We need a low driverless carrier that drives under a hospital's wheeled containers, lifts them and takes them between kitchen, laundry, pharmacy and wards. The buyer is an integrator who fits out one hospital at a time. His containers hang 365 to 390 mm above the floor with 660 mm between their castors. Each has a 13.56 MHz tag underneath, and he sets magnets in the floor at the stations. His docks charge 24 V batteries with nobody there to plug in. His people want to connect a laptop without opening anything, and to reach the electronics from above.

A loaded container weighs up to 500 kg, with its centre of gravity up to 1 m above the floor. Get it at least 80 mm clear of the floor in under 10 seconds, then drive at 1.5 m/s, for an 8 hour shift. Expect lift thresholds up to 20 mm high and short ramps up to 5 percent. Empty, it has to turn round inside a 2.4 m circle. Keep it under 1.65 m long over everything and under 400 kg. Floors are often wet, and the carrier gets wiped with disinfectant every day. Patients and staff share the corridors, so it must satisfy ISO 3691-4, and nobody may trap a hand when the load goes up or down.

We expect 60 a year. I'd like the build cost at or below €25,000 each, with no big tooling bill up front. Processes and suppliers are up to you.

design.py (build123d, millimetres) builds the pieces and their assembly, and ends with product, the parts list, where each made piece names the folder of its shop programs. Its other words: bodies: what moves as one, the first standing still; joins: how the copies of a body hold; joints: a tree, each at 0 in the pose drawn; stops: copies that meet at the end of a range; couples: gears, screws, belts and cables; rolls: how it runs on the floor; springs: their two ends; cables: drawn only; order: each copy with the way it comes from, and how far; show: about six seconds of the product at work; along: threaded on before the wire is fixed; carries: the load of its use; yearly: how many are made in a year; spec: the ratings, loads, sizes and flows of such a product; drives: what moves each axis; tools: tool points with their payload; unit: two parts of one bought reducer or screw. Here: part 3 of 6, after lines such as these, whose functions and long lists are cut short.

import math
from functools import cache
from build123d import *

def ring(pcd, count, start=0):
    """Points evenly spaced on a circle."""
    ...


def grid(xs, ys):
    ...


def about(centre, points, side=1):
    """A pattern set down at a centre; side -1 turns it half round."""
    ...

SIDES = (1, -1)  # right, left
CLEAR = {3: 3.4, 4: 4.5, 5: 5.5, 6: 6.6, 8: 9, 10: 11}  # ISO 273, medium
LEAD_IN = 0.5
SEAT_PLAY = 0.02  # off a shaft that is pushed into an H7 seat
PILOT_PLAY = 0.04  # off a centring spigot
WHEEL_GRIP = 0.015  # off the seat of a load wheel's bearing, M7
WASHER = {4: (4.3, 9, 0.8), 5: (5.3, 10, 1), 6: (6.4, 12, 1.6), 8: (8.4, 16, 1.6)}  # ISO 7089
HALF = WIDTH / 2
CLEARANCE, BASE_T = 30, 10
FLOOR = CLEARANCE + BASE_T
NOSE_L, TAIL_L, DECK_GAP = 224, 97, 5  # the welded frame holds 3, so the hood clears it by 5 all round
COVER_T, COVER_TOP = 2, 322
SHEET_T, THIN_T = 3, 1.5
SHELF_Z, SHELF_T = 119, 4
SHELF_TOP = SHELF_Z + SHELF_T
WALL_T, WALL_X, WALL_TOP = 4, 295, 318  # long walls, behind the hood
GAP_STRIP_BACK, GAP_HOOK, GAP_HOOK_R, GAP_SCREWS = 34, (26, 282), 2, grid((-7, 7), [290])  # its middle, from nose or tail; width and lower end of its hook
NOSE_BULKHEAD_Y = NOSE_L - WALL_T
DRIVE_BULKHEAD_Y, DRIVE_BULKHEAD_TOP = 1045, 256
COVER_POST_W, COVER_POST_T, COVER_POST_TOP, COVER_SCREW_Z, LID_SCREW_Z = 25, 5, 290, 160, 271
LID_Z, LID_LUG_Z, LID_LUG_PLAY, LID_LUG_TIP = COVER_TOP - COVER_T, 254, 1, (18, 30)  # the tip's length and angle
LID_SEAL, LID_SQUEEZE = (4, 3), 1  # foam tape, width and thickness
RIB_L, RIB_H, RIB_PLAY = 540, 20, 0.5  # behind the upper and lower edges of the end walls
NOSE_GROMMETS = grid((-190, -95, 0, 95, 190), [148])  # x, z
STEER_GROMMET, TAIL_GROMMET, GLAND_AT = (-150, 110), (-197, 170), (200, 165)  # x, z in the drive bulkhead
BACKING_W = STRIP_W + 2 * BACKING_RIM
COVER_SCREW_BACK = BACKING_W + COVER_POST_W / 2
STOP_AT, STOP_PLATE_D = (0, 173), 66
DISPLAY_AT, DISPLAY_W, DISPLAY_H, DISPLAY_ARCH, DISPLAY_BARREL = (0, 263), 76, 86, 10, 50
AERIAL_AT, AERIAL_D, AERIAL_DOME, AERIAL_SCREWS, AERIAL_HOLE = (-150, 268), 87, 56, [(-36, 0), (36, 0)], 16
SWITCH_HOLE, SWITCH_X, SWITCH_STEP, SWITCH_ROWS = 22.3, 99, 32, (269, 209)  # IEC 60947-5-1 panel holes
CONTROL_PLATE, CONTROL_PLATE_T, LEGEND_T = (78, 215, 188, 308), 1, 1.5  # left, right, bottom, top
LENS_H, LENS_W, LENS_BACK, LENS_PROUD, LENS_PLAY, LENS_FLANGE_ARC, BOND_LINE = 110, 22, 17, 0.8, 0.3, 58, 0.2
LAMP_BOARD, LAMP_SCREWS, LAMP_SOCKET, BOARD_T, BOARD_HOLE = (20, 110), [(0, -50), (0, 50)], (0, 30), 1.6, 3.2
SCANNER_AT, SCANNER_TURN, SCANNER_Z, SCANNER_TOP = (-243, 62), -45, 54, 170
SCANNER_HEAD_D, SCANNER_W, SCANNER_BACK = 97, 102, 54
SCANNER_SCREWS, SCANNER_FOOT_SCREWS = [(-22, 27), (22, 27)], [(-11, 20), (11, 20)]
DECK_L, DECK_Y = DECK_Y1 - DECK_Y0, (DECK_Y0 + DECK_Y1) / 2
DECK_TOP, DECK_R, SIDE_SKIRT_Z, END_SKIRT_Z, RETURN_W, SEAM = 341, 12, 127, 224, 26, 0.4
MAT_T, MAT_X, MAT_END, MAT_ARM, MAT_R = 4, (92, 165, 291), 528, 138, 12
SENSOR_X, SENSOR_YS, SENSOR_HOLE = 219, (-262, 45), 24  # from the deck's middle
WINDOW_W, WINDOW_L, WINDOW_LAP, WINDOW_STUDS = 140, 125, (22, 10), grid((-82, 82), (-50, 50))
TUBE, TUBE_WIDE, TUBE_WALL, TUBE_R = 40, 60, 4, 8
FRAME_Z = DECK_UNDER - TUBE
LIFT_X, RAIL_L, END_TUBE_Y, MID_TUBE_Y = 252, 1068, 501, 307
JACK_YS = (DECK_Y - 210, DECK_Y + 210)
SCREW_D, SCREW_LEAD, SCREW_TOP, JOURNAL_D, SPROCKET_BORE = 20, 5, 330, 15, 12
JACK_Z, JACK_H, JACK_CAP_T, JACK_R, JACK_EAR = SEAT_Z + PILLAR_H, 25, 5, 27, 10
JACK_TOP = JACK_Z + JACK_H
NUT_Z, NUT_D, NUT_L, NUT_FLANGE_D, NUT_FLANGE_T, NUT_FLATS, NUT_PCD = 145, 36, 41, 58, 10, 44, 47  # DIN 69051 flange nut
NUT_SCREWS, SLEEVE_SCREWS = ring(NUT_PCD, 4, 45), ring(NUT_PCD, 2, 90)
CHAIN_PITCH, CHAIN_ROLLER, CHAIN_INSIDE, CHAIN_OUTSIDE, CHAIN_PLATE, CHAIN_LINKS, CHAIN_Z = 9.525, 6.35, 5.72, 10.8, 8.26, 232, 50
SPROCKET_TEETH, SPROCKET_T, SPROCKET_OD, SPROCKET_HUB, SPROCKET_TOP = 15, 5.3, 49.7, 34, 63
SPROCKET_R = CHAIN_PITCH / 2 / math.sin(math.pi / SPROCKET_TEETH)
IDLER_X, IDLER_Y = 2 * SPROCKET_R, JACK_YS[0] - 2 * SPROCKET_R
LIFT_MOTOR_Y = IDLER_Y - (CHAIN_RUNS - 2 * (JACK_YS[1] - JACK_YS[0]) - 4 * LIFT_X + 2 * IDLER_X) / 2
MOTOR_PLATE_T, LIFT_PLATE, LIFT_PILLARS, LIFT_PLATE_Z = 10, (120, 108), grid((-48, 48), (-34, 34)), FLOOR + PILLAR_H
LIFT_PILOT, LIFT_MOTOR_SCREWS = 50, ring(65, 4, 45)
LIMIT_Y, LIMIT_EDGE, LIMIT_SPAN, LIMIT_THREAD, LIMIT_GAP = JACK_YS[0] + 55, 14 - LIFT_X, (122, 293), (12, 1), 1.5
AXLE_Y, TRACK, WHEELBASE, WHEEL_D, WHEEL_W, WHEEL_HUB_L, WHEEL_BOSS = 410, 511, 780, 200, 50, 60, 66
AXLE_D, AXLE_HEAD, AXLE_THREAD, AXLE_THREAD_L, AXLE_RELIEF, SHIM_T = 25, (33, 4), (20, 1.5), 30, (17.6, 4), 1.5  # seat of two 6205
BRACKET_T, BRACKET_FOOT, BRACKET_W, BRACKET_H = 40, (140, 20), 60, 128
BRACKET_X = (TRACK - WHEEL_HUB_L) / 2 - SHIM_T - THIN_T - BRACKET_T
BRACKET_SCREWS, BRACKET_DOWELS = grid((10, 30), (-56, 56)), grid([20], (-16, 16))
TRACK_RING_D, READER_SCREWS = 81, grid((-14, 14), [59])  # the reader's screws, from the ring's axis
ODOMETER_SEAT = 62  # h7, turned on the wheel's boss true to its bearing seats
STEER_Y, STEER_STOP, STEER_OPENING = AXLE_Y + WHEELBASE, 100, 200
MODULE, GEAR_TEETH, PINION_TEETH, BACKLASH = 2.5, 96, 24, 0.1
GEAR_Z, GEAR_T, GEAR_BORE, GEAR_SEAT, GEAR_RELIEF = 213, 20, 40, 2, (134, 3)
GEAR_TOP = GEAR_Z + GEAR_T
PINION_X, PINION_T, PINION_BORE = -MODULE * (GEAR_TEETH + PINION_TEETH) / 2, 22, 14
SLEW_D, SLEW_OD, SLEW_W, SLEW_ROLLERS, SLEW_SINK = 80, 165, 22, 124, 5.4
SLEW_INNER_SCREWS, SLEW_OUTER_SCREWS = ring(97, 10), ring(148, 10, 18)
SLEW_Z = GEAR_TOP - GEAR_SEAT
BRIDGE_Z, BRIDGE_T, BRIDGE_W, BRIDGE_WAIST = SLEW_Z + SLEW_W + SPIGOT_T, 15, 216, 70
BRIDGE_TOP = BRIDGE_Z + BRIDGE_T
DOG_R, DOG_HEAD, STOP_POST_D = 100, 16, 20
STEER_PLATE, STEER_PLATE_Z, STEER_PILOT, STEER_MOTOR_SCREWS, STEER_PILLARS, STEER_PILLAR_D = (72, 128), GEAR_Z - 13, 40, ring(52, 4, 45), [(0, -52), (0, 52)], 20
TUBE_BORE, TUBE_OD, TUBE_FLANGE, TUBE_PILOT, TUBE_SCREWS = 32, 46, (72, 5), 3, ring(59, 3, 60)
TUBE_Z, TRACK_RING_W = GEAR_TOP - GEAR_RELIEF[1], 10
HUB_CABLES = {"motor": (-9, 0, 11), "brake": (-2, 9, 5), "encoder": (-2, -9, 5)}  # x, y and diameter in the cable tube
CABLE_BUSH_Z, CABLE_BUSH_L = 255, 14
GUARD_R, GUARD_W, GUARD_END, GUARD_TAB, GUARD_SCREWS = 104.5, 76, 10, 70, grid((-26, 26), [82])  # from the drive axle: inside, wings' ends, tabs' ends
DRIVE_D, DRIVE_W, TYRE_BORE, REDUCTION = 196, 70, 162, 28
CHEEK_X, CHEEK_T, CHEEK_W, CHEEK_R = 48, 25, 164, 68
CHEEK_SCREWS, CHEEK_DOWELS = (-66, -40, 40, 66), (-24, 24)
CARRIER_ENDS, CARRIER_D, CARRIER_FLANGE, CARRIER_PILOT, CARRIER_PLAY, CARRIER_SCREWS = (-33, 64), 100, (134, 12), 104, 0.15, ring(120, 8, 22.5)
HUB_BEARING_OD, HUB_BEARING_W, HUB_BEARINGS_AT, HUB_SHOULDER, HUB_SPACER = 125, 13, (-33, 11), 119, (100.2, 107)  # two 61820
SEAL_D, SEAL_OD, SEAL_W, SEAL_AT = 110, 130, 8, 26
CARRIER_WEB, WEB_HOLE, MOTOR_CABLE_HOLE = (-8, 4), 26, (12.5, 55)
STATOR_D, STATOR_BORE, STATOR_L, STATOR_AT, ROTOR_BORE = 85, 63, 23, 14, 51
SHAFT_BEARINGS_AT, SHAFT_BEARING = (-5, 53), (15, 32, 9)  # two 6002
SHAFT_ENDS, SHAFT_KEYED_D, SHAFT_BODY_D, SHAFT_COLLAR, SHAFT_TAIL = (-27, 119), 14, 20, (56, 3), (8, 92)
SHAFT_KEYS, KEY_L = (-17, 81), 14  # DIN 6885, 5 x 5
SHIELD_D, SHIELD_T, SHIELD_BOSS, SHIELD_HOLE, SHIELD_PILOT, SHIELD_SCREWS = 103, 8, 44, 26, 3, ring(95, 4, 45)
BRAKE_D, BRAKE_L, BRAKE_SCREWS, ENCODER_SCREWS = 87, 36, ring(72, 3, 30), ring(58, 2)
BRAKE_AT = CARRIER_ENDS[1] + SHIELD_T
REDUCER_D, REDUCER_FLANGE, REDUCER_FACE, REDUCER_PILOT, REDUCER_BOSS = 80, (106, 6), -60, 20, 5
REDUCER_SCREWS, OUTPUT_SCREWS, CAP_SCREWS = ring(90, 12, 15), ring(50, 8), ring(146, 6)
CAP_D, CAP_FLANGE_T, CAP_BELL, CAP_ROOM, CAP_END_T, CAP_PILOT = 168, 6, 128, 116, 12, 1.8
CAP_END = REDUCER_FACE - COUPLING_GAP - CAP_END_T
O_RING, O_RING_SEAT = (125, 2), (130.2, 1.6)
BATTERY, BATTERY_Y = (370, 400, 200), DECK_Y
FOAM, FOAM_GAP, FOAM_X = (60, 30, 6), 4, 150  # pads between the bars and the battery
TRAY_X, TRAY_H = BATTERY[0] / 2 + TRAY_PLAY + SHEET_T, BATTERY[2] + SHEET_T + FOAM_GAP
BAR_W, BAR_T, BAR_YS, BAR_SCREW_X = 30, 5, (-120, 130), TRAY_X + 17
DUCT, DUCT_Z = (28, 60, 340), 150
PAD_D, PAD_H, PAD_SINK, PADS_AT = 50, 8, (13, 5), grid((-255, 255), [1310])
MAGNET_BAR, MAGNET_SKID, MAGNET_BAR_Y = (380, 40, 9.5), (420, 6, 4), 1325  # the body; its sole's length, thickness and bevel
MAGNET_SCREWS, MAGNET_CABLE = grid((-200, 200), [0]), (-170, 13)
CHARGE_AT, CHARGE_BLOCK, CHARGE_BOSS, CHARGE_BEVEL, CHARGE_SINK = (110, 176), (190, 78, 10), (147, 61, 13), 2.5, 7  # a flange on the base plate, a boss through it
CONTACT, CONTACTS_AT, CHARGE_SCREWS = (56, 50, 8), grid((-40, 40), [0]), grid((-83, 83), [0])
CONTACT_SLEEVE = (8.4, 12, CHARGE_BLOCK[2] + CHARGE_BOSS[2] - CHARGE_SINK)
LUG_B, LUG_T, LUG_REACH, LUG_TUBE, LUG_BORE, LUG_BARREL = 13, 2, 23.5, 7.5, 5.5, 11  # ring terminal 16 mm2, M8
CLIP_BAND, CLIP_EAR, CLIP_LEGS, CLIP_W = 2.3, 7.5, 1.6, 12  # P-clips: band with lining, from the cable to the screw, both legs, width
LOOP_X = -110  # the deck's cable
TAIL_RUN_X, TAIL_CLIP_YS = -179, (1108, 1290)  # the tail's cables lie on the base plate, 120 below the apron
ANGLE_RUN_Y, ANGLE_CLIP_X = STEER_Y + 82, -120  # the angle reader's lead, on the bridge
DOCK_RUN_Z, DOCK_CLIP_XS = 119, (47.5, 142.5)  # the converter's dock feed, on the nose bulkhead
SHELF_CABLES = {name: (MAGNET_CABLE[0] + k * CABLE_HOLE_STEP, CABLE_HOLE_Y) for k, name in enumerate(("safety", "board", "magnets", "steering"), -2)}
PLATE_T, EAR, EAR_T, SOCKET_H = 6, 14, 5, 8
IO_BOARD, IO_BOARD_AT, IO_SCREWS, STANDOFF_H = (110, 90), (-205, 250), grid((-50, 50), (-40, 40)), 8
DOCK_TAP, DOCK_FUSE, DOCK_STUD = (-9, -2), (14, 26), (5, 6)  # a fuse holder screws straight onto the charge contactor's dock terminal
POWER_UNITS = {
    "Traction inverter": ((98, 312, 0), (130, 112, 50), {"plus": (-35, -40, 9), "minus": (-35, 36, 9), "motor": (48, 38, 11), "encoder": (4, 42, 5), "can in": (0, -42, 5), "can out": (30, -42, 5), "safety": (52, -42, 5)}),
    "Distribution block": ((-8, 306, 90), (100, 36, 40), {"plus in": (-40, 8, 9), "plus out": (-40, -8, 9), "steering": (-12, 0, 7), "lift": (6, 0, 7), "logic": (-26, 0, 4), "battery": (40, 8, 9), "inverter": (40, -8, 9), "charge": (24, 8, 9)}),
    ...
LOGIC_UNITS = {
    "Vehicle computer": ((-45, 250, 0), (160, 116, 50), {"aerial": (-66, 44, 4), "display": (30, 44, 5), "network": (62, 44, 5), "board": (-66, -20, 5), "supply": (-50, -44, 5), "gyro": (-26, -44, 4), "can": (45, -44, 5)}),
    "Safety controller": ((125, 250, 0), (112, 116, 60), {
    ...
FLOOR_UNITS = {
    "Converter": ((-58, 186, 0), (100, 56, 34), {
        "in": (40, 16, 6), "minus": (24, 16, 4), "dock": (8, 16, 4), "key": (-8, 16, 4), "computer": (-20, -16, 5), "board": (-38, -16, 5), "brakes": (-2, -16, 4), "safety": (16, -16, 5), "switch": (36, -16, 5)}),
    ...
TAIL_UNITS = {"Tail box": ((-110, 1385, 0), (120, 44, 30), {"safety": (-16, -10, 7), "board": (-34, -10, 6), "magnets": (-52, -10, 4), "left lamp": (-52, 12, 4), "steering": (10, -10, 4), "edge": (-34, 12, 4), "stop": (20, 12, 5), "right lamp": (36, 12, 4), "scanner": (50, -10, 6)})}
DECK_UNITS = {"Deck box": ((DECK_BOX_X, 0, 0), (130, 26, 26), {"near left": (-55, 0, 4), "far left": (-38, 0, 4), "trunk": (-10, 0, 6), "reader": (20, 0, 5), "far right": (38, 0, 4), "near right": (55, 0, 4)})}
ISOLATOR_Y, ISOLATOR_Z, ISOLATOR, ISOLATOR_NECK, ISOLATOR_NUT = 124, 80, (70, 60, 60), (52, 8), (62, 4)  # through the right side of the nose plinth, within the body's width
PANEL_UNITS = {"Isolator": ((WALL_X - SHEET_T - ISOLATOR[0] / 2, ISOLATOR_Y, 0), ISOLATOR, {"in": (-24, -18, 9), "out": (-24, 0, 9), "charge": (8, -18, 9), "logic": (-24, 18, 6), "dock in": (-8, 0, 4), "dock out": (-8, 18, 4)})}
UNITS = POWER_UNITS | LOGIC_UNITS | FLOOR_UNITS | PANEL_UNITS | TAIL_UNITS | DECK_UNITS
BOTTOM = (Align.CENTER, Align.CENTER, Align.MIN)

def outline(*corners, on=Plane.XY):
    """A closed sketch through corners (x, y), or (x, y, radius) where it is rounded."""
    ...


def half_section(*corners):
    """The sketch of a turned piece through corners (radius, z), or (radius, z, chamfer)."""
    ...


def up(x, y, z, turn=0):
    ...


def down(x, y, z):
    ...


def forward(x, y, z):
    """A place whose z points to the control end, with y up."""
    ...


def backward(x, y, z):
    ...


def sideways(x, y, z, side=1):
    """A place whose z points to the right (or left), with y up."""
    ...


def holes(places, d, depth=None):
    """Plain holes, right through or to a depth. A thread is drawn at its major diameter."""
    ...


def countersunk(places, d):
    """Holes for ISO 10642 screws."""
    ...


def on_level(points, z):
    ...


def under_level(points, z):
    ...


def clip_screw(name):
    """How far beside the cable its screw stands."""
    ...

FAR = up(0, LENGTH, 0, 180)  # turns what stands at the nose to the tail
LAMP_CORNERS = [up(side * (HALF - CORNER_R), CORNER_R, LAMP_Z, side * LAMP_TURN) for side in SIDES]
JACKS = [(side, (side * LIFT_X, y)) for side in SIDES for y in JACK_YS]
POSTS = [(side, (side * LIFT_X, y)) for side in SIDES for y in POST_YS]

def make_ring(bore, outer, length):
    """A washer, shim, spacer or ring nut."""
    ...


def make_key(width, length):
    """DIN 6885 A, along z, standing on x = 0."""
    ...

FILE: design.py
def make_cable_lug():
    """Its wire leaves along +x."""
    neck = LUG_REACH - LUG_BARREL
    with BuildPart() as lug:
        with BuildSketch():
            Circle(LUG_B / 2)
            Rectangle(LUG_B / 2 + 0.1, LUG_B, align=(Align.MIN, Align.CENTER))
            Circle(WASHER[8][0] / 2, mode=Mode.SUBTRACT)
        extrude(amount=LUG_T)
        with BuildSketch(Plane.YZ.offset(LUG_B / 2)):
            with Locations((0, LUG_T / 2)):
                RectangleRounded(LUG_B, LUG_T, 0.2 * LUG_T)
        with BuildSketch(Plane.YZ.offset(neck)):
            with Locations((0, LUG_TUBE / 2)):
                RectangleRounded(LUG_TUBE, LUG_TUBE, LUG_TUBE / 2 - 0.02)
        loft()
        with Locations(sideways(neck, 0, LUG_TUBE / 2)):
            Cylinder(LUG_TUBE / 2, LUG_BARREL, align=BOTTOM)
        holes([sideways(LUG_REACH, 0, LUG_TUBE / 2)], LUG_BORE, LUG_BARREL)
    return lug.part


def make_cable_bush():
    """Slit, so that it goes round cables that have their plugs on; the slits are left out"""
    with BuildPart() as bush:
        Cylinder(TUBE_BORE / 2 + 0.2, CABLE_BUSH_L, align=BOTTOM)
        for x, y, d in HUB_CABLES.values():
            holes([(x, y)], d)
    return bush.part


def make_foam_pad():
    with BuildPart() as pad:
        Box(*FOAM, align=BOTTOM)
    return pad.part


def make_ball_corner():
    with BuildPart() as corner:
        Sphere(DECK_R)
        Sphere(DECK_R - SHEET_T, mode=Mode.SUBTRACT)
        Box(DECK_R, DECK_R, DECK_R, align=Align.MIN, mode=Mode.INTERSECT)
    return corner.part


# Bought drive parts

SPROCKET_KEY_Z, SPROCKET_KEY_L, SPROCKET_SET_Z, SHAFT_END_Z, LOCK_NUT_T = 55, 12, 8, 44, 8.5
LIFT_MOTOR_Z = LIFT_PLATE_Z + MOTOR_PLATE_T
LIFT_MOTOR, STEER_MOTOR = [(80, 70), (76, 150), (70, 182), (55, 200)], [(62, 62), (60, 130), (46, 146)]  # diameter and end of gear, motor, brake and encoder
LIFT_SOCKET_Z, LIFT_BRAKE_Z, STEER_SOCKET_Z = 135, 166, STEER_GROMMET[1]
PINION_Z = GEAR_Z - 1
READER = (35, 25, 13)
READER_TOP = TRACK_RING_D / 2 + 0.5 + READER[1]
ENCODER_D, ENCODER_L, STATOR_TERMINAL = 46, 14, 39
CHAIN_WHEELS = [((LIFT_X, JACK_YS[1]), 90), ((-LIFT_X, JACK_YS[1]), 90), ((-LIFT_X, JACK_YS[0]), 90), ((-IDLER_X, IDLER_Y), -90), ((0, LIFT_MOTOR_Y), 180), ((IDLER_X, IDLER_Y), -90), ((LIFT_X, JACK_YS[0]), 90)]  # centre, wrap


def toward(degrees, length=1):
    return Vector(length, 0).rotate(Axis.Z, degrees)


def chain_layout():
    """The chain's rollers; for each sprocket the angle of a tooth gap; and each wrap as centre, start and sweep."""
    rollers, gaps, wraps, heading, ahead, step = [], {}, [], 90, 0.01, 360 / SPROCKET_TEETH
    for (centre, wrap), (following, _) in zip(CHAIN_WHEELS, CHAIN_WHEELS[1:] + CHAIN_WHEELS[:1]):
        way = math.copysign(1, wrap)
        start = heading - 90 * way
        gaps[centre] = start + way * ahead * step
        wraps.append((Vector(centre), start, wrap))
        while ahead < abs(wrap) / step:
            rollers.append(Vector(centre) + toward(start + way * ahead * step, SPROCKET_R))
            ahead += 1
        ahead, heading = ahead - abs(wrap) / step, heading + wrap
        run = (Vector(following) - Vector(centre)).dot(toward(heading)) / CHAIN_PITCH
        while ahead < run:
            rollers.append(Vector(centre) + toward(start + wrap, SPROCKET_R) + toward(heading, ahead * CHAIN_PITCH))
            ahead += 1
        ahead -= run
    return rollers, gaps, wraps


CHAIN_ROLLERS, TOOTH_GAP, CHAIN_WRAPS = chain_layout()


def make_chain():
    """Straight-sided plates, drawn as two bands"""
    def edge(offset):
        arcs = [Edge.make_three_point_arc(*[centre + toward(start + part * wrap, SPROCKET_R + offset * math.copysign(1, wrap)) for part in (0, 0.5, 1)]) for centre, start, wrap in CHAIN_WRAPS]
        return Wire([e for a, b in zip(arcs, arcs[1:] + arcs[:1]) for e in (a, Edge.make_line(a @ 1, b @ 0))])

    band = Face(edge(CHAIN_PLATE / 2), [edge(-CHAIN_PLATE / 2)])
    with BuildPart() as chain:
        for z in (-CHAIN_OUTSIDE / 2, CHAIN_INSIDE / 2):
            extrude(Pos(0, 0, z) * band, (CHAIN_OUTSIDE - CHAIN_INSIDE) / 2, dir=(0, 0, 1))
        with Locations(*CHAIN_ROLLERS):
            Cylinder(CHAIN_ROLLER / 2, CHAIN_INSIDE)
    return chain.part


def chain_wheel(bore, hub_top):
    """ISO 606 teeth about z = 0, with a gap on +x."""
    seat, tip, half = 0.52 * CHAIN_ROLLER, SPROCKET_OD / 2, SPROCKET_T / 2
    with BuildPart() as wheel:
        revolve(half_section((bore / 2, -half), (tip, -half, 1.2), (tip, half, 1.2), (SPROCKET_HUB / 2, half), (SPROCKET_HUB / 2, hub_top, LEAD_IN), (bore / 2, hub_top)))
        with BuildSketch():
            with PolarLocations(SPROCKET_R, SPROCKET_TEETH):
                Circle(seat)
                Polygon((-0.45 * seat, 0.89 * seat), (-0.45 * seat, -0.89 * seat), (seat, -1.45 * seat), (seat, 1.45 * seat), align=None)
        extrude(amount=half, both=True, mode=Mode.SUBTRACT)
    return wheel.part


@cache
def make_sprocket():
    with BuildPart() as sprocket:
        add(chain_wheel(SPROCKET_BORE, SPROCKET_TOP - CHAIN_Z))
        Box(SPROCKET_BORE / 2 + 1.8, 4, 40, align=(Align.MIN, Align.CENTER, Align.CENTER), mode=Mode.SUBTRACT)
        holes([backward(0, SPROCKET_HUB / 2, SPROCKET_SET_Z)], 5, SPROCKET_HUB / 2)
    return sprocket.part


def make_idler_wheel():
    return chain_wheel(20.1, SPROCKET_T)


def make_idler_hub():
    """The bearing's long inner ring, from the base plate up."""
    return make_ring(8.4, 20, 17)


def keyed(d, z, width, length):
    """Cuts a DIN 6885 keyway into the +x side of a shaft."""
    with Locations((d / 2 - width / 2 - 0.5, 0, z)):
        add(make_key(width, length), mode=Mode.SUBTRACT)


def make_ball_screw():
    """Its shoulder lies on z = 0."""
    end, step, top = SHAFT_END_Z - JACK_TOP, SPROCKET_TOP - JACK_TOP, SCREW_TOP - JACK_TOP
    with BuildPart() as screw:
        revolve(half_section((0, end), (SPROCKET_BORE / 2, end, LEAD_IN), (SPROCKET_BORE / 2, step), (JOURNAL_D / 2, step, LEAD_IN), (JOURNAL_D / 2, 0), (SCREW_D / 2, 0), (SCREW_D / 2, top, 1.5), (0, top)))
        keyed(SPROCKET_BORE, SPROCKET_KEY_Z - JACK_TOP, 4, SPROCKET_KEY_L)
    return screw.part


def make_ball_nut():
    body = (NUT_D - PILOT_PLAY) / 2
    with BuildPart() as nut:
        revolve(half_section((SCREW_D / 2, -NUT_FLANGE_T), (NUT_FLANGE_D / 2, -NUT_FLANGE_T), (NUT_FLANGE_D / 2, 0), (body, 0), (body, NUT_L, 1), (SCREW_D / 2, NUT_L)))
        Box(NUT_FLATS, NUT_FLANGE_D, 4 * NUT_L, mode=Mode.INTERSECT)
        holes(NUT_SCREWS + SLEEVE_SCREWS, CLEAR[6])
    return nut.part


def make_lock_nut():
    with BuildPart() as nut:
        add(make_ring(JOURNAL_D, 24, LOCK_NUT_T))
        with PolarLocations(12, 4):
            Box(4, 4, 3 * LOCK_NUT_T, mode=Mode.SUBTRACT)
    return nut.part


def make_screw_cover():
    """A telescopic spiral spring, closed up."""
    length = NUT_Z - NUT_FLANGE_T - JACK_TOP - JACK_CAP_T
    with BuildPart() as cover:
        revolve(half_section((12, 0), (17.5, 0), (17.5, length - 8), (16, length - 8), (16, length - 4), (14.5, length - 4), (14.5, length), (12, length)))
    return cover.part


def gear_motor_case(stages, pilot, screws, thread, socket):
    """Gear, motor and what follows them along +z from the mounting face, with a socket toward -y."""
    starts = [0, *(end for _, end in stages)]
    steps = [p for (d, end), start in zip(stages, starts) for p in ((d / 2, start), (d / 2, end, 1))]
    with BuildPart() as case:
        revolve(half_section((9.1, 20), (9.1, -3), (pilot / 2, -3, LEAD_IN), (pilot / 2, 0), *steps, (0, starts[-1]), (0, 20)))
        with Locations(forward(0, 0, socket)):
            Cylinder(9, stages[1][0] / 2 + 12, align=BOTTOM)
        holes(screws, thread, 14)
    return case.part


def make_lift_motor():
    """Its brake has a socket of its own, toward +y."""
    with BuildPart() as motor:
        add(gear_motor_case(LIFT_MOTOR, LIFT_PILOT, LIFT_MOTOR_SCREWS, 6, LIFT_SOCKET_Z))
        with Locations(backward(0, 0, LIFT_BRAKE_Z)):
            Cylinder(5, LIFT_MOTOR[2][0] / 2 + SOCKET_H, align=BOTTOM)
    return motor.part


def make_lift_motor_shaft():
    end, step = SHAFT_END_Z - LIFT_MOTOR_Z, SPROCKET_TOP - LIFT_MOTOR_Z
    with BuildPart() as shaft:
        revolve(half_section((0, end), (SPROCKET_BORE / 2, end, LEAD_IN), (SPROCKET_BORE / 2, step), (9, step), (9, 19.9), (0, 19.9)))
        keyed(SPROCKET_BORE, SPROCKET_KEY_Z - LIFT_MOTOR_Z, 4, SPROCKET_KEY_L)
    return shaft.part


def make_steering_motor():
    return gear_motor_case(STEER_MOTOR, STEER_PILOT, STEER_MOTOR_SCREWS, 4, STEER_PLATE_Z - STEER_SOCKET_Z)


def make_steering_motor_shaft():
    step, radius = PINION_Z - STEER_PLATE_Z, (PINION_BORE - SEAT_PLAY) / 2
    end = step + PINION_T - 0.5
    with BuildPart() as shaft:
        revolve(half_section((0, -19.9), (9, -19.9), (9, step), (radius, step), (radius, end, LEAD_IN), (0, end)))
        keyed(PINION_BORE, step + PINION_T / 2, 5, KEY_L)
        holes([up(0, 0, end)], 6, 16)
    return shaft.part


def slewing_race(gap):
    r, mid = SLEW_ROLLERS / 2 + gap, SLEW_W / 2
    return [(r - 3, 0), (r - 3, mid - 6), (r + 3, mid), (r - 3, mid + 6), (r - 3, SLEW_W)]


def make_slewing_inner_ring():
    with BuildPart() as part:
        revolve(half_section((SLEW_D / 2, 0), *slewing_race(0), (SLEW_D / 2, SLEW_W)))
        holes(SLEW_INNER_SCREWS, 5)
    return part.part


def make_slewing_outer_ring():
    outer = (SLEW_OD - SEAT_PLAY) / 2
    with BuildPart() as part:
        revolve(half_section((outer, 0, LEAD_IN), *slewing_race(0.1), (outer, SLEW_W, LEAD_IN)))
        with Locations(*on_level(SLEW_OUTER_SCREWS, SLEW_W)):
            CounterBoreHole(CLEAR[5] / 2, 4.75, SLEW_SINK)
    return part.part


@cache
def make_ring_reader():
    """About its ring's axis."""
    width, depth, thick = READER
    with BuildPart() as reader:
        with Locations((0, READER_TOP - depth / 2)):
            Box(width, depth, thick, align=BOTTOM)
        holes(READER_SCREWS, CLEAR[3])
    return reader.part


def make_wheel_centre():
    boss, half, rim, seat = WHEEL_BOSS / 2, WHEEL_HUB_L / 2, WHEEL_D / 2 - 11, (52 - WHEEL_GRIP) / 2
    side = [(20, -15), (seat, -15), (seat, -half), (boss, -half), (boss, -4), (rim - 7, -4), (rim - 7, -WHEEL_W / 2), (rim, -WHEEL_W / 2)]
    with BuildPart() as centre:
        revolve(half_section(*side, *[(r, -z) for r, z in side[::-1]]))
        holes(ring(114, 6), 26)
        with Locations((0, 0, -half)):
            add(make_ring(ODOMETER_SEAT, WHEEL_BOSS + 1, TRACK_RING_W), mode=Mode.SUBTRACT)
    return centre.part


def tread(bore, outer, width):
    with BuildPart() as part:
        revolve(half_section((bore / 2, -width / 2), (outer / 2, -width / 2, 3), (outer / 2, width / 2, 3), (bore / 2, width / 2)))
    return part.part


def make_wheel_tread():
    return tread(WHEEL_D - 22, WHEEL_D, WHEEL_W)


def make_tyre_band():
    bore, outer = TYRE_BORE / 2, TYRE_BORE / 2 + 5
    with BuildPart() as band:
        revolve(half_section((bore, 0, 1), (outer, 0), (outer, DRIVE_W), (bore, DRIVE_W, 1)))
    return band.part


def make_drive_tyre():
    return tread(TYRE_BORE + 10, DRIVE_D, DRIVE_W)


def make_stator_stack():
    with BuildPart() as stack:
        add(make_ring(STATOR_BORE, STATOR_D - PILOT_PLAY, STATOR_L))
        holes(ring(72, 18), 6)
    return stack.part


def make_stator_windings():
    with BuildPart() as windings:
        for z in (-5.5, STATOR_L):
            revolve(half_section((32.5, z, 0.4), (39.5, z, 0.4), (39.5, z + 5.5, 0.4), (32.5, z + 5.5, 0.4)))
        with Locations(*ring(72, 18)):
            Cylinder(3, STATOR_L, align=BOTTOM)
        with Locations((0, STATOR_TERMINAL - 3, STATOR_L + 5)):
            Box(12, 6, 18, align=BOTTOM)  # potted terminal
    return windings.part


def make_rotor():
    outer = STATOR_BORE - 1.2
    with BuildPart() as rotor:
        add(make_ring(ROTOR_BORE, outer, STATOR_L + 4))
        with PolarLocations(outer / 2, 20):
            Box(5, 0.6, STATOR_L + 4, align=BOTTOM, mode=Mode.SUBTRACT)  # between the magnets
    return rotor.part


def make_reducer_case():
    seat, body, flange = CARRIER_ENDS[0], (REDUCER_D - PILOT_PLAY) / 2, REDUCER_FLANGE[0] / 2
    back, front = CARRIER_WEB[0] - 1, REDUCER_FACE + 4
    with BuildPart() as case:
        revolve(half_section((12.5, back), (body, back, LEAD_IN), (body, seat), (flange, seat), (flange, seat - REDUCER_FLANGE[1]), (body, seat - REDUCER_FLANGE[1]), (body, front, 1), (31, front), (31, seat + 2), (12.5, seat + 2)))
        holes(REDUCER_SCREWS, CLEAR[4])
    return case.part


def make_reducer_output():
    pilot, back = (REDUCER_PILOT - PILOT_PLAY) / 2, CARRIER_ENDS[0] + 1.9
    with BuildPart() as output:
        revolve(half_section((0, REDUCER_FACE - REDUCER_BOSS), (pilot, REDUCER_FACE - REDUCER_BOSS, LEAD_IN), (pilot, REDUCER_FACE), (30.9, REDUCER_FACE), (30.9, back), (0, back)))
        holes(under_level(OUTPUT_SCREWS, REDUCER_FACE), 6, 15)
    return output.part


def keyed_bore(start, end):
    """Cuts the rotor shaft's bore and keyway."""
    with Locations((0, 0, start)):
        Cylinder(SHAFT_KEYED_D / 2, end - start, align=BOTTOM, mode=Mode.SUBTRACT)
        Box(SHAFT_KEYED_D / 2 + 2.3, 5, end - start, align=(Align.MIN, Align.CENTER, Align.MIN), mode=Mode.SUBTRACT)


def make_reducer_sun():
    start, end = CARRIER_ENDS[0] + 2.2, CARRIER_WEB[0] - 1
    with BuildPart() as sun:
        revolve(half_section((0, start), (12.4, start), (12.4, end), (10, end), (10, SHAFT_BEARINGS_AT[0]), (0, SHAFT_BEARINGS_AT[0])))
        keyed_bore(SHAFT_ENDS[0] - 1, SHAFT_BEARINGS_AT[0])
    return sun.part


def make_brake_body():
    outer = BRAKE_D / 2
    with BuildPart() as body:
        revolve(half_section((31, 0), (outer, 0), (outer, 7.5), (outer - 1, 7.5), (outer - 1, 13), (outer, 13), (outer, BRAKE_L, 1), (13, BRAKE_L), (13, 7.2), (31, 7.2)))
        holes(BRAKE_SCREWS, CLEAR[4])
        holes(on_level(ENCODER_SCREWS, BRAKE_L), 3, 8)
    return body.part


def make_brake_disc():
    with BuildPart() as disc:
        revolve(half_section((0, 0.1), (30, 0.1), (30, 7.1), (12.5, 7.1), (12.5, 19), (0, 19)))
        keyed_bore(0, 19)
    return disc.part


def make_encoder_case():
    with BuildPart() as case:
        with BuildSketch():
            SlotCenterToCenter(2 * ENCODER_SCREWS[0][0], 8)
        extrude(amount=2)
        Cylinder(ENCODER_D / 2, ENCODER_L, align=BOTTOM)
        Cylinder(ENCODER_D / 2 - 4, ENCODER_L - 2, align=BOTTOM, mode=Mode.SUBTRACT)
        holes(ENCODER_SCREWS, CLEAR[3])
    return case.part


def make_encoder_disc():
    bore = SHAFT_TAIL[0] / 2
    with BuildPart() as disc:
        revolve(half_section((bore, 0.5), (8, 0.5), (8, 8), (ENCODER_D / 2 - 4.2, 8), (ENCODER_D / 2 - 4.2, 10), (bore, 10)))
    return disc.part


# Bought controls: z points out of the panel

BEZEL_D, BEZEL_H, BARREL_D, BARREL_L, INSERT_D, INSERT_Z, BLOCK, RING_NUT = 29.5, 10, 22, 20, 21, 5, (30, 40, 30), (29, 6)
DISPLAY_T, DISPLAY_DEPTH, SOCKET_DEPTH, SCREEN, SCREEN_Y, DISPLAY_KEYS_Y = 8, 35, 30, (28, 22), -3, (21, -24)
AERIAL_T, AERIAL_H, LABEL, LABEL_Y = 4, 24, (27, 18), 24.5


@cache
def make_operator():
    """Bezel and barrel of a 22 mm switch."""
    with BuildPart() as head:
        revolve(half_section((0, -BARREL_L), (BARREL_D / 2, -BARREL_L, LEAD_IN), (BARREL_D / 2, 0), (BEZEL_D / 2, 0), (BEZEL_D / 2, BEZEL_H, 1.5), (INSERT_D / 2, BEZEL_H), (INSERT_D / 2, INSERT_Z), (0, INSERT_Z)))
    return head.part


@cache
def make_contact_block():
    with BuildPart() as block:
        with Locations(down(0, 0, 6 - BARREL_L)):
            Box(*BLOCK, align=BOTTOM)
        holes([(0, 0)], BARREL_D, BARREL_L)
        holes([sideways(0, y, 14 - BARREL_L - BLOCK[2]) for y in (-14, 14)], 4)  # terminals
    return block.part


def make_key_lock():
    with BuildPart() as lock:
        revolve(half_section((0, INSERT_Z), (INSERT_D / 2, INSERT_Z), (INSERT_D / 2, BEZEL_H - 2), (7.5, BEZEL_H - 2), (7.5, BEZEL_H + 6, 1), (0, BEZEL_H + 6)))
        with Locations((0, 0, BEZEL_H + 6)):
            Box(1.6, 8, 8, mode=Mode.SUBTRACT)
    return lock.part


def make_selector_knob():
    with BuildPart() as knob:
        revolve(half_section((0, INSERT_Z), (INSERT_D / 2, INSERT_Z), (INSERT_D / 2, BEZEL_H + 3, 1), (0, BEZEL_H + 3)))
        with BuildSketch(Plane.XY.offset(BEZEL_H + 1)):
            SlotOverall(INSERT_D - 1, 7, rotation=90)
        extrude(amount=12)
    return knob.part


def make_button_lens():
    with BuildPart() as lens:
        revolve(half_section((0, INSERT_Z), (INSERT_D / 2, INSERT_Z), (INSERT_D / 2, BEZEL_H + 1, LEAD_IN), (0, BEZEL_H + 1)))
    return lens.part


def make_stop_head():
    with BuildPart() as head:
        revolve(half_section((0, INSERT_Z), (INSERT_D / 2, INSERT_Z), (INSERT_D / 2, 18), (15, 22), (15, 36), (0, 36)))
        fillet(head.edges().filter_by(GeomType.CIRCLE).sort_by(Axis.Z)[-1], 5)
    return head.part


def make_legend_holder():
    with BuildPart() as holder:
        extrude(outline((-15, -15, 14), (15, -15, 14), (15, LABEL_Y + 10.5, 2), (-15, LABEL_Y + 10.5, 2)), LEGEND_T)
        holes([(0, 0)], SWITCH_HOLE)
    return holder.part


def make_legend_label():
    with BuildPart() as label:
        with Locations((0, LABEL_Y, LEGEND_T)):
            Box(*LABEL, 0.8, align=BOTTOM)
    return label.part


def make_service_socket():
    """With its screw cap on."""
    with BuildPart() as socket:
        revolve(half_section((0, -SOCKET_DEPTH), (BARREL_D / 2, -SOCKET_DEPTH, LEAD_IN), (BARREL_D / 2, 0), (14.5, 0), (14.5, 3), (12.5, 3), (12.5, 5), (14, 5), (14, 16, 1.5), (0, 16)))
        with Locations((0, -14, 3)):
            Box(6, 8, 10, align=BOTTOM)  # the cap's tether
    return socket.part


def make_display_case():
    half, low, high = DISPLAY_W / 2, -DISPLAY_H / 2, DISPLAY_H / 2
    with BuildPart() as case:
        with BuildSketch() as face:
            with BuildLine():
                Polyline((-half, high - DISPLAY_ARCH), (-half, low), (half, low), (half, high - DISPLAY_ARCH))
                ThreePointArc((half, high - DISPLAY_ARCH), (0, high), (-half, high - DISPLAY_ARCH))
            make_face()
            fillet(face.vertices(), 3)
        extrude(amount=DISPLAY_T)
        chamfer(case.edges().group_by(Axis.Z)[-1], 1.5)
        with Locations(down(0, 0, 0)):
            Cylinder(DISPLAY_BARREL / 2, DISPLAY_DEPTH, align=BOTTOM)
    return case.part


def make_display_screen():
    with BuildPart() as screen:
        with Locations((0, SCREEN_Y, DISPLAY_T)):
            Box(*SCREEN, 0.8, align=BOTTOM)
    return screen.part

def make_display_keys():
    """A row of three."""
    with BuildPart() as keys:
        with Locations((0, 0, DISPLAY_T)):
            Box(SCREEN[0], 9, 0.6, align=BOTTOM)
            with GridLocations(10, 0, 3, 1):
                Box(8, 9, 1.8, align=BOTTOM)
    return keys.part


def make_aerial():
    dome = AERIAL_DOME / 2
    with BuildPart() as aerial:
        revolve(half_section((0, -10), (AERIAL_HOLE / 2 - 1, -10), (AERIAL_HOLE / 2 - 1, 0), (AERIAL_D / 2, 0), (AERIAL_D / 2, AERIAL_T, 1.5), (dome, AERIAL_T), (dome, AERIAL_H), (0, AERIAL_H)))
        fillet(aerial.edges().filter_by(GeomType.CIRCLE).sort_by(Axis.Z)[-1], AERIAL_H - AERIAL_T - 2)
        holes(AERIAL_SCREWS, CLEAR[4])
    return aerial.part


# Bought sensors and electrics

SCANNER_SOCKET, SCANNER_NECK = (0, -22), 110
LOAD_SENSOR, LIMIT_SENSOR = (18, 55), (LIMIT_THREAD[0], 50)  # thread, length
DOCK_TAP_Z = UNITS["Charge contactor"][1][2] + SOCKET_H
TAG_READER, BATTERY_POLES = (140, 110, 30), {"plus": (150, -170, 9), "minus": (95, -170, 9), "can": (-60, -170, 5)}


def make_scanner_housing():
    half = SCANNER_W / 2
    with BuildPart() as housing:
        with BuildSketch(Plane.XY.offset(SHELF_TOP)):
            Circle(half)
            Rectangle(SCANNER_W, SCANNER_BACK, align=(Align.CENTER, Align.MIN))
        extrude(amount=SCANNER_TOP - SHELF_TOP)
        chamfer(housing.edges().group_by(Axis.Z)[-1], 3)
        with Locations((*SCANNER_SOCKET, SCANNER_TOP)):
            Cylinder(7, SOCKET_H, align=BOTTOM)
        holes([backward(x, SCANNER_BACK, SHELF_TOP + z) for x, z in SCANNER_SCREWS], 5, 10)
    return housing.part


def make_scanner_head():
    head = SCANNER_HEAD_D / 2
    with BuildPart() as optics:
        revolve(half_section((0, SCANNER_Z), (head, SCANNER_Z, 3), (head, SCANNER_Z + 24, 2), (head - 3, SCANNER_Z + 24), (head - 14, SCANNER_NECK), (head - 3, SCANNER_NECK + 6), (head - 3, SHELF_TOP), (0, SHELF_TOP)))
    return optics.part


@cache
def make_proximity_switch(d, length):
    """Its face lies on z = 0."""
    with BuildPart() as switch:
        revolve(half_section((0, -length), (d / 2, -length, 2), (d / 2, 0, LEAD_IN), (0, 0)))
    return switch.part


def make_tag_reader():
    """Its z points down."""
    with BuildPart() as reader:
        with BuildSketch():
            RectangleRounded(WINDOW_W + 2 * WINDOW_LAP[0], TAG_READER[1] + 10, 6)
        extrude(amount=4)
        with BuildSketch():
            RectangleRounded(*TAG_READER[:2], 8)
        extrude(amount=TAG_READER[2])
        with Locations(backward(0, TAG_READER[1] / 2, TAG_READER[2] / 2 + 2)):
            Cylinder(6, SOCKET_H, align=BOTTOM)
        holes(WINDOW_STUDS, CLEAR[4])
    return reader.part


def make_magnet_bar():
    """Its z points down from the base plate's underside."""
    length, thick, bevel = MAGNET_SKID
    with BuildPart() as bar:
        Box(length, MAGNET_BAR[1], thick, align=BOTTOM)
        chamfer(bar.edges().group_by(Axis.Z)[-1].filter_by(Axis.X), bevel)
        with BuildSketch():
            RectangleRounded(*MAGNET_BAR[:2], 10)
        extrude(amount=-MAGNET_BAR[2])
        countersunk(on_level(MAGNET_SCREWS, thick), 5)
        with Locations(down(MAGNET_CABLE[0], -MAGNET_CABLE[1], -MAGNET_BAR[2])):
            Cylinder(5, SOCKET_H, align=BOTTOM)
    return bar.part


def sockets(places, z):
    for x, y, d in places.values():
        with Locations((x, y, z)):
            Cylinder(d / 2 + 2, SOCKET_H, align=BOTTOM)


def make_battery():
    w, d, h = BATTERY
    with BuildPart() as battery:
        with BuildSketch():
            RectangleRounded(w, d, 8)
        extrude(amount=h)
        chamfer(battery.edges().group_by(Axis.Z)[0], 3)
        with Locations(*on_level(grid((-140, 140), [0]), h)):
            Box(36, 130, 40, mode=Mode.SUBTRACT)  # grips
        sockets(BATTERY_POLES, h)
    return battery.part


def make_duct():
    """Slotted wiring duct with its lid on, along y."""
    w, h, length = DUCT
    with BuildPart() as duct:
        Box(w, length, h, align=BOTTOM)
        with Locations((0, 0, 1.5)):
            Box(w - 3, length, h - 3, align=BOTTOM, mode=Mode.SUBTRACT)
        with Locations((3, 0, h / 2)):
            with GridLocations(0, 40, 1, length // 40):
                Box(w - 14, 8, 2 * h, mode=Mode.SUBTRACT)
    return duct.part


def make_unit(name):
    """A cased unit with two ears, cooling slots in its flanks and its sockets on top"""
    _, (w, d, h), places = UNITS[name]
    with BuildPart() as unit:
        with BuildSketch():
            RectangleRounded(w + 2 * EAR, min(d, 30), 4)
        extrude(amount=EAR_T)
        with BuildSketch():
            RectangleRounded(w, d, 3)
        extrude(amount=h)
        chamfer(unit.edges().group_by(Axis.Z)[-1], 1)
        if w > 90 and h >= 40:
            with Locations((0, 0, h / 2)):
                with GridLocations(12, d, w // 12 - 1, 2):
                    Box(5, 6, h - 14, mode=Mode.SUBTRACT)
        sockets(places, h)
        holes(grid((-(w + EAR) / 2, (w + EAR) / 2), [0]), CLEAR[4])
    return unit.part


def make_charge_contactor():
    with BuildPart() as contactor:
        add(make_unit("Charge contactor"))
        holes([up(*DOCK_TAP, DOCK_TAP_Z)], DOCK_STUD[0], SOCKET_H)
    return contactor.part


def make_dock_fuse():
    """Its cap screws off, and its lead leaves through the cap."""
    (d, height), (stud, length) = DOCK_FUSE, DOCK_STUD
    with BuildPart() as holder:
        revolve(half_section((0, -length), (stud / 2, -length, LEAD_IN), (stud / 2, 0), (d / 2 - 1, 0), (d / 2 - 1, height / 2), (d / 2, height / 2), (d / 2, height, 1.5), (0, height)))
    return holder.part


def make_isolator():
    """Its knob lies sunk in the neck, toward +x, and takes a padlock."""
    _, (w, d, h), places = UNITS["Isolator"]
    face, cup = sideways(w / 2 + ISOLATOR_NECK[1], 0, h / 2), (42, 18)
    with BuildPart() as isolator:
        with BuildSketch():
            RectangleRounded(w, d, 3)
        extrude(amount=h)
        sockets(places, h)
        with Locations(sideways(w / 2, 0, h / 2)):
            Cylinder(ISOLATOR_NECK[0] / 2, ISOLATOR_NECK[1], align=BOTTOM)
        holes([face], *cup)
        with BuildSketch(Plane(face)):
            SlotOverall(cup[0] - 4, 8, rotation=90)
        extrude(amount=-cup[1])
        holes([forward(w / 2, -4, h / 2 + 8)], 6, 8)
    return isolator.part


# Where the copies stand


def along(places, *heights):
    return [place * Pos(0, 0, z) for place in places for z in heights]


def pattern(places, points, z, way=up):
    return [place * way(x, y, z) for place in places for x, y in points]


def on_panel(points, out):
    """On the control face, so far out of it."""
    return [forward(x, -out, z) for x, z in points]


def on_flanks(inside, z):
    """At the screws of nose and tail, so far inside the flank."""
    return [end * sideways(side * (HALF - inside), length - COVER_SCREW_BACK, z, side) for end, length in COVERS for side in SIDES]


def unit_screws(units):
    return [UNIT_AT[name] * Pos(side * (size[0] + EAR) / 2, 0, EAR_T) for name, (_, size, _) in units.items() for side in SIDES]


COVERS = [(Location(), NOSE_L), (FAR, TAIL_L)]
WHEELS = [sideways(side * TRACK / 2, AXLE_Y, WHEEL_D / 2, side) for side in SIDES]
HUB, STEER, DECK = sideways(0, STEER_Y, DRIVE_D / 2), up(0, STEER_Y, 0), up(0, DECK_Y, 0)
PINION, PINION_TURNED = up(PINION_X, STEER_Y, 0), up(PINION_X, STEER_Y, 0, 180 / PINION_TEETH)
JACK_PLACES, POST_PLACES = ([up(*at, 0, 90 - 90 * side) for side, at in corners] for corners in (JACKS, POSTS))
SPINDLES = [up(*at, 0, TOOTH_GAP[at]) for at in [at for _, at in JACKS] + [(0, LIFT_MOTOR_Y)]]
IDLERS = [up(*at, 0, TOOTH_GAP[at]) for at in grid((IDLER_X, -IDLER_X), [IDLER_Y])]
LIFT_MOTOR_AT = up(0, LIFT_MOTOR_Y, 0)
LAMPS = [end * corner for end, _ in COVERS for corner in LAMP_CORNERS]
LAMP_BOARDS = [lamp * forward(0, BOARD_T - LENS_BACK, 0) for lamp in LAMPS]
STOP_PLACES = [end * forward(STOP_AT[0], 0, STOP_AT[1]) for end, _ in COVERS]
LOAD_SENSORS = about((0, DECK_Y), grid((SENSOR_X, -SENSOR_X), SENSOR_YS))
BRACKET_FACE, PINION_TOP, TUBE_MID, SENSOR_TOP = -WHEEL_HUB_L / 2 - SHIM_T - THIN_T, PINION_Z + PINION_T, FRAME_Z + TUBE / 2, DECK_TOP + MAT_T - 1.5
HOUSING_FACE, MID_TUBE_Z, CHARGE_TOP = BRACKET_FACE + THIN_T, TUBE_MID - SHEET_T, FLOOR + CHARGE_BLOCK[2]
CONTACT_Z, SWITCH_SEAT, NUT_SEAT = CHARGE_TOP - CONTACT_SLEEVE[2], CONTROL_PLATE_T + LEGEND_T, -COVER_T - RING_NUT[1]
LOGIC_FACE = forward(0, NOSE_BULKHEAD_Y - PLATE_T, 0)
IO_PLACE = LOGIC_FACE * Pos(*IO_BOARD_AT, STANDOFF_H)
MOUNTS = [(POWER_UNITS, up(0, 0, FLOOR + PLATE_T)), (LOGIC_UNITS, LOGIC_FACE), (FLOOR_UNITS, up(0, 0, FLOOR)), (TAIL_UNITS, up(0, 0, SHELF_TOP)),
          (PANEL_UNITS, up(0, 0, ISOLATOR_Z - ISOLATOR[2] / 2)), (DECK_UNITS, backward(0, DECK_Y - MID_TUBE_Y + TUBE_WIDE / 2, MID_TUBE_Z))]
BAR_Z = FLOOR + TRAY_H
BAR_SCREWS, CONTACT_STUDS = about((0, BATTERY_Y), grid((-BAR_SCREW_X, BAR_SCREW_X), BAR_YS)), about(CHARGE_AT, CONTACTS_AT)
CLIPS = {
    "Cable clip": [up(LOOP_X, BATTERY_Y + BAR_YS[0], BAR_Z + BAR_T)],
    "Tail cable clip": [up(TAIL_RUN_X, y, FLOOR, 180) for y in TAIL_CLIP_YS],
    "Lead clip": [forward(x, NOSE_BULKHEAD_Y, DOCK_RUN_Z) * Rot(0, 0, 90) for x in DOCK_CLIP_XS] + [up(ANGLE_CLIP_X, ANGLE_RUN_Y, BRIDGE_TOP, -90)],
}
CLIP_EARS = [at * Pos(clip_screw(name), 0, CLIP_LEGS) for name, places in CLIPS.items() for at in places]
GAP_STRIPS = [end * sideways(side * WALL_X, length + GAP_STRIP_BACK, 0, side) for end, length in COVERS for side in SIDES]
BACKINGS = [end * sideways(WALL_X, length - BACKING_W / 2, 0) for end, length in COVERS[::-1]]
LUG_Z, STUDS = CHARGE_TOP + WASHER[8][2] + 6.8, [up(x, y, 0, -90) for x, y in CONTACT_STUDS]
END_SKIRTS = [DECK * up(0, 0, 0, turn) * forward(0, SHEET_T - DECK_L / 2, 0) for turn in (0, 180)]  # their inner faces
UNIT_AT = {name: face * up(x, y, 0, turn) for units, face in MOUNTS for name, ((x, y, turn), _, _) in units.items()}

PLACES = {
    # Frame
    "Base plate": [up(0, 0, CLEARANCE)],
    "Left wall": [sideways(-WALL_X, 0, 0)],
    "Right wall": [sideways(WALL_X - WALL_T, 0, 0)],
    "Nose bulkhead": [forward(0, NOSE_L, 0)],
    "Drive bulkhead": [forward(0, DRIVE_BULKHEAD_Y + WALL_T, 0)],
    "Nose plinth": [up(0, 0, FLOOR)],
    "Tail plinth": [FAR * up(0, 0, FLOOR)],
    "Nose shelf": [up(0, 0, SHELF_Z)],
    "Tail shelf": [FAR * up(0, 0, SHELF_Z)],
    "Cover post": on_flanks(COVER_T + COVER_POST_T, 0),
    "Strip backing": BACKINGS,
    "Gap strip": GAP_STRIPS,
    "Gap strip washer": pattern(GAP_STRIPS, GAP_SCREWS, -WALL_T - THIN_T, down),
    "Gap strip screw": pattern(GAP_STRIPS, GAP_SCREWS, -WALL_T - THIN_T - WASHER[4][2], down),
    "Cover rib": [end * forward(0, COVER_T + RIB_PLAY + WALL_T, SHELF_TOP) for end, _ in COVERS]
    + [end * backward(0, y, LID_Z) for end, y in [*((end, COVER_T + LID_SEAL[0] - LID_SQUEEZE) for end, _ in COVERS), (FAR, TAIL_L - WALL_T)]],
    "Limit bracket": [forward(0, LIMIT_Y + WALL_T, 0)],
    "Grommet": [forward(x, NOSE_L, z) for x, z in NOSE_GROMMETS] + [forward(x, DRIVE_BULKHEAD_Y + WALL_T, z) for x, z in (STEER_GROMMET, TAIL_GROMMET)],
    "Shelf grommet": on_level(SHELF_CABLES.values(), SHELF_Z),
    "Cable gland": [forward(GLAND_AT[0], DRIVE_BULKHEAD_Y, GLAND_AT[1])],
    "Cable gland nut": [backward(GLAND_AT[0], DRIVE_BULKHEAD_Y + WALL_T, GLAND_AT[1])],
    # Under the floor
    "Anti-tip pad": under_level(PADS_AT, CLEARANCE),
    "Pad washer": under_level(PADS_AT, CLEARANCE - PAD_H + PAD_SINK[1]),
    "Pad screw": under_level(PADS_AT, CLEARANCE - PAD_H + PAD_SINK[1] - WASHER[6][2]),
    "Magnet bar": [down(0, MAGNET_BAR_Y, CLEARANCE)],
    "Magnet bar screw": under_level(about((0, MAGNET_BAR_Y), MAGNET_SCREWS), CLEARANCE - MAGNET_SKID[1]),
    "Charge block": [down(*CHARGE_AT, CHARGE_TOP)],
    "Charge contact": under_level(CONTACT_STUDS, CONTACT_Z),
    "Contact screw": under_level(CONTACT_STUDS, CONTACT_Z - CONTACT[2]),
    "Contact sleeve": on_level(CONTACT_STUDS, CONTACT_Z),
    "Contact washer": along(STUDS, CHARGE_TOP),
    "Contact nut": along(STUDS, CHARGE_TOP + WASHER[8][2]) + along(STUDS, LUG_Z + LUG_T),
    "Cable lug": along(STUDS, LUG_Z),
    "Charge block washer": on_level(about(CHARGE_AT, CHARGE_SCREWS), CHARGE_TOP),
    "Charge block screw": on_level(about(CHARGE_AT, CHARGE_SCREWS), CHARGE_TOP + WASHER[6][2]),
    # Load wheels
    "Wheel bracket": [sideways(side * BRACKET_X, AXLE_Y, FLOOR, side) for side in SIDES],
    "Bracket dowel": [up(x, y, CLEARANCE + 1) for side in SIDES for x, y in about((side * BRACKET_X, AXLE_Y), BRACKET_DOWELS, side)],
    "Bracket screw": [up(x, y, FLOOR + BRACKET_FOOT[1]) for side in SIDES for x, y in about((side * BRACKET_X, AXLE_Y), BRACKET_SCREWS, side)],
    "Axle": along(WHEELS, WHEEL_HUB_L / 2),
    "Wheel housing": along(WHEELS, BRACKET_FACE),
    "Axle shim": along(WHEELS, HOUSING_FACE),
    "Axle washer": along(WHEELS, BRACKET_FACE - BRACKET_T - 3),
    "Axle nut": pattern(WHEELS, [(0, 0)], BRACKET_FACE - BRACKET_T - 3, down),
    "Wheel centre": WHEELS,
    "Wheel tread": WHEELS,
    "Wheel bearing inner ring": along(WHEELS, -WHEEL_HUB_L / 2, WHEEL_HUB_L / 2 - 15),
    "Wheel bearing outer ring": along(WHEELS, -WHEEL_HUB_L / 2, WHEEL_HUB_L / 2 - 15),
    "Wheel spacer": along(WHEELS, 15 - WHEEL_HUB_L / 2),
    "Odometer ring": along(WHEELS, -WHEEL_HUB_L / 2),
    "Odometer reader": along(WHEELS, HOUSING_FACE),
    "Odometer screw": pattern(WHEELS, READER_SCREWS, HOUSING_FACE + READER[2]),
    # Hub drive
    "Hub carrier": [HUB],
    "End shield": [HUB],
    "Rotor shaft": [HUB],
    "Wheel hub": [HUB],
    "Hub spacer": along([HUB], HUB_BEARINGS_AT[0] + HUB_BEARING_W),
    "Hub shim": along([HUB], HUB_BEARINGS_AT[1] + HUB_BEARING_W),
    "Hub cap": [HUB],
    "Stator stack": along([HUB], STATOR_AT),
    "Stator windings": along([HUB], STATOR_AT),
    "Rotor": along([HUB], STATOR_AT - 2),
    "Shaft bearing inner ring": along([HUB], *SHAFT_BEARINGS_AT),
    "Shaft bearing outer ring": along([HUB], *SHAFT_BEARINGS_AT),
    "Wave washer": along([HUB], SHAFT_BEARINGS_AT[1] + SHAFT_BEARING[2]),
    "Cable sleeve": [HUB * backward(0, STATOR_D / 2, MOTOR_CABLE_HOLE[1])],
    "Shaft key": [HUB * Pos(SHAFT_KEYED_D / 2 - 3, 0, z) for z in SHAFT_KEYS],
    "Shield screw": pattern([HUB], SHIELD_SCREWS, BRAKE_AT),
    "Brake body": along([HUB], BRAKE_AT),
    "Brake disc": along([HUB], BRAKE_AT),
    "Brake screw": pattern([HUB], BRAKE_SCREWS, BRAKE_AT + BRAKE_L),
    "Encoder case": along([HUB], BRAKE_AT + BRAKE_L),
    "Encoder disc": along([HUB], BRAKE_AT + BRAKE_L),
    "Encoder screw": pattern([HUB], ENCODER_SCREWS, BRAKE_AT + BRAKE_L + 2),
    "Hub bearing inner ring": along([HUB], *HUB_BEARINGS_AT),
    "Hub bearing outer ring": along([HUB], *HUB_BEARINGS_AT),
    "Hub seal": along([HUB], SEAL_AT),
    "Tyre band": along([HUB], -DRIVE_W / 2),
    "Drive tyre": [HUB],
    "Reducer case": [HUB],
    "Reducer output": [HUB],
    "Reducer sun": [HUB],
    "Reducer screw": pattern([HUB], REDUCER_SCREWS, CARRIER_ENDS[0] - REDUCER_FLANGE[1], down),
    "Coupling sleeve": pattern([HUB], OUTPUT_SCREWS, CAP_END),
    "Coupling bush": pattern([HUB], OUTPUT_SCREWS, CAP_END),
    "Cap O-ring": along([HUB], (O_RING_SEAT[1] - DRIVE_W) / 2),
    "Hub cap screw": pattern([HUB], CAP_SCREWS, -DRIVE_W / 2 - CAP_FLANGE_T, down),
    "Output screw": pattern([HUB], OUTPUT_SCREWS, CAP_END, down),
    # Steering
    "Fork cheek": along([HUB], CHEEK_X),
    "Tyre guard": [HUB],
    "Guard screw": pattern([HUB], GUARD_SCREWS, CHEEK_X - THIN_T, down),
    "Carrier screw": pattern([HUB], CARRIER_SCREWS, CHEEK_X + CHEEK_T),
    "Cheek dowel": pattern([STEER], grid([CHEEK_X + CHEEK_T / 2], CHEEK_DOWELS), GEAR_Z - 12),
    "Steering gear": along([STEER], GEAR_Z),
    "Cheek screw": pattern([STEER], grid([CHEEK_X + CHEEK_T / 2], CHEEK_SCREWS), GEAR_TOP - 13.5),
    "Stop dog": pattern([STEER], [(-DOG_R, 0)], GEAR_TOP),
    "Cable tube": along([STEER], TUBE_Z),
    "Cable bush": along([STEER], CABLE_BUSH_Z),
    "Cable tube screw": pattern([STEER], TUBE_SCREWS, TUBE_Z + TUBE_FLANGE[1]),
    "Slewing inner ring": along([STEER], SLEW_Z),
    "Slewing outer ring": along([STEER], SLEW_Z),
    "Outer ring screw": pattern([STEER], SLEW_OUTER_SCREWS, SLEW_Z + SLEW_W - SLEW_SINK),
    "Bearing spigot": along([STEER], SLEW_Z + SLEW_W),
    "Bridge": along([STEER], BRIDGE_Z),
    "Inner ring screw": pattern([STEER], SLEW_INNER_SCREWS, BRIDGE_TOP - 5.5),
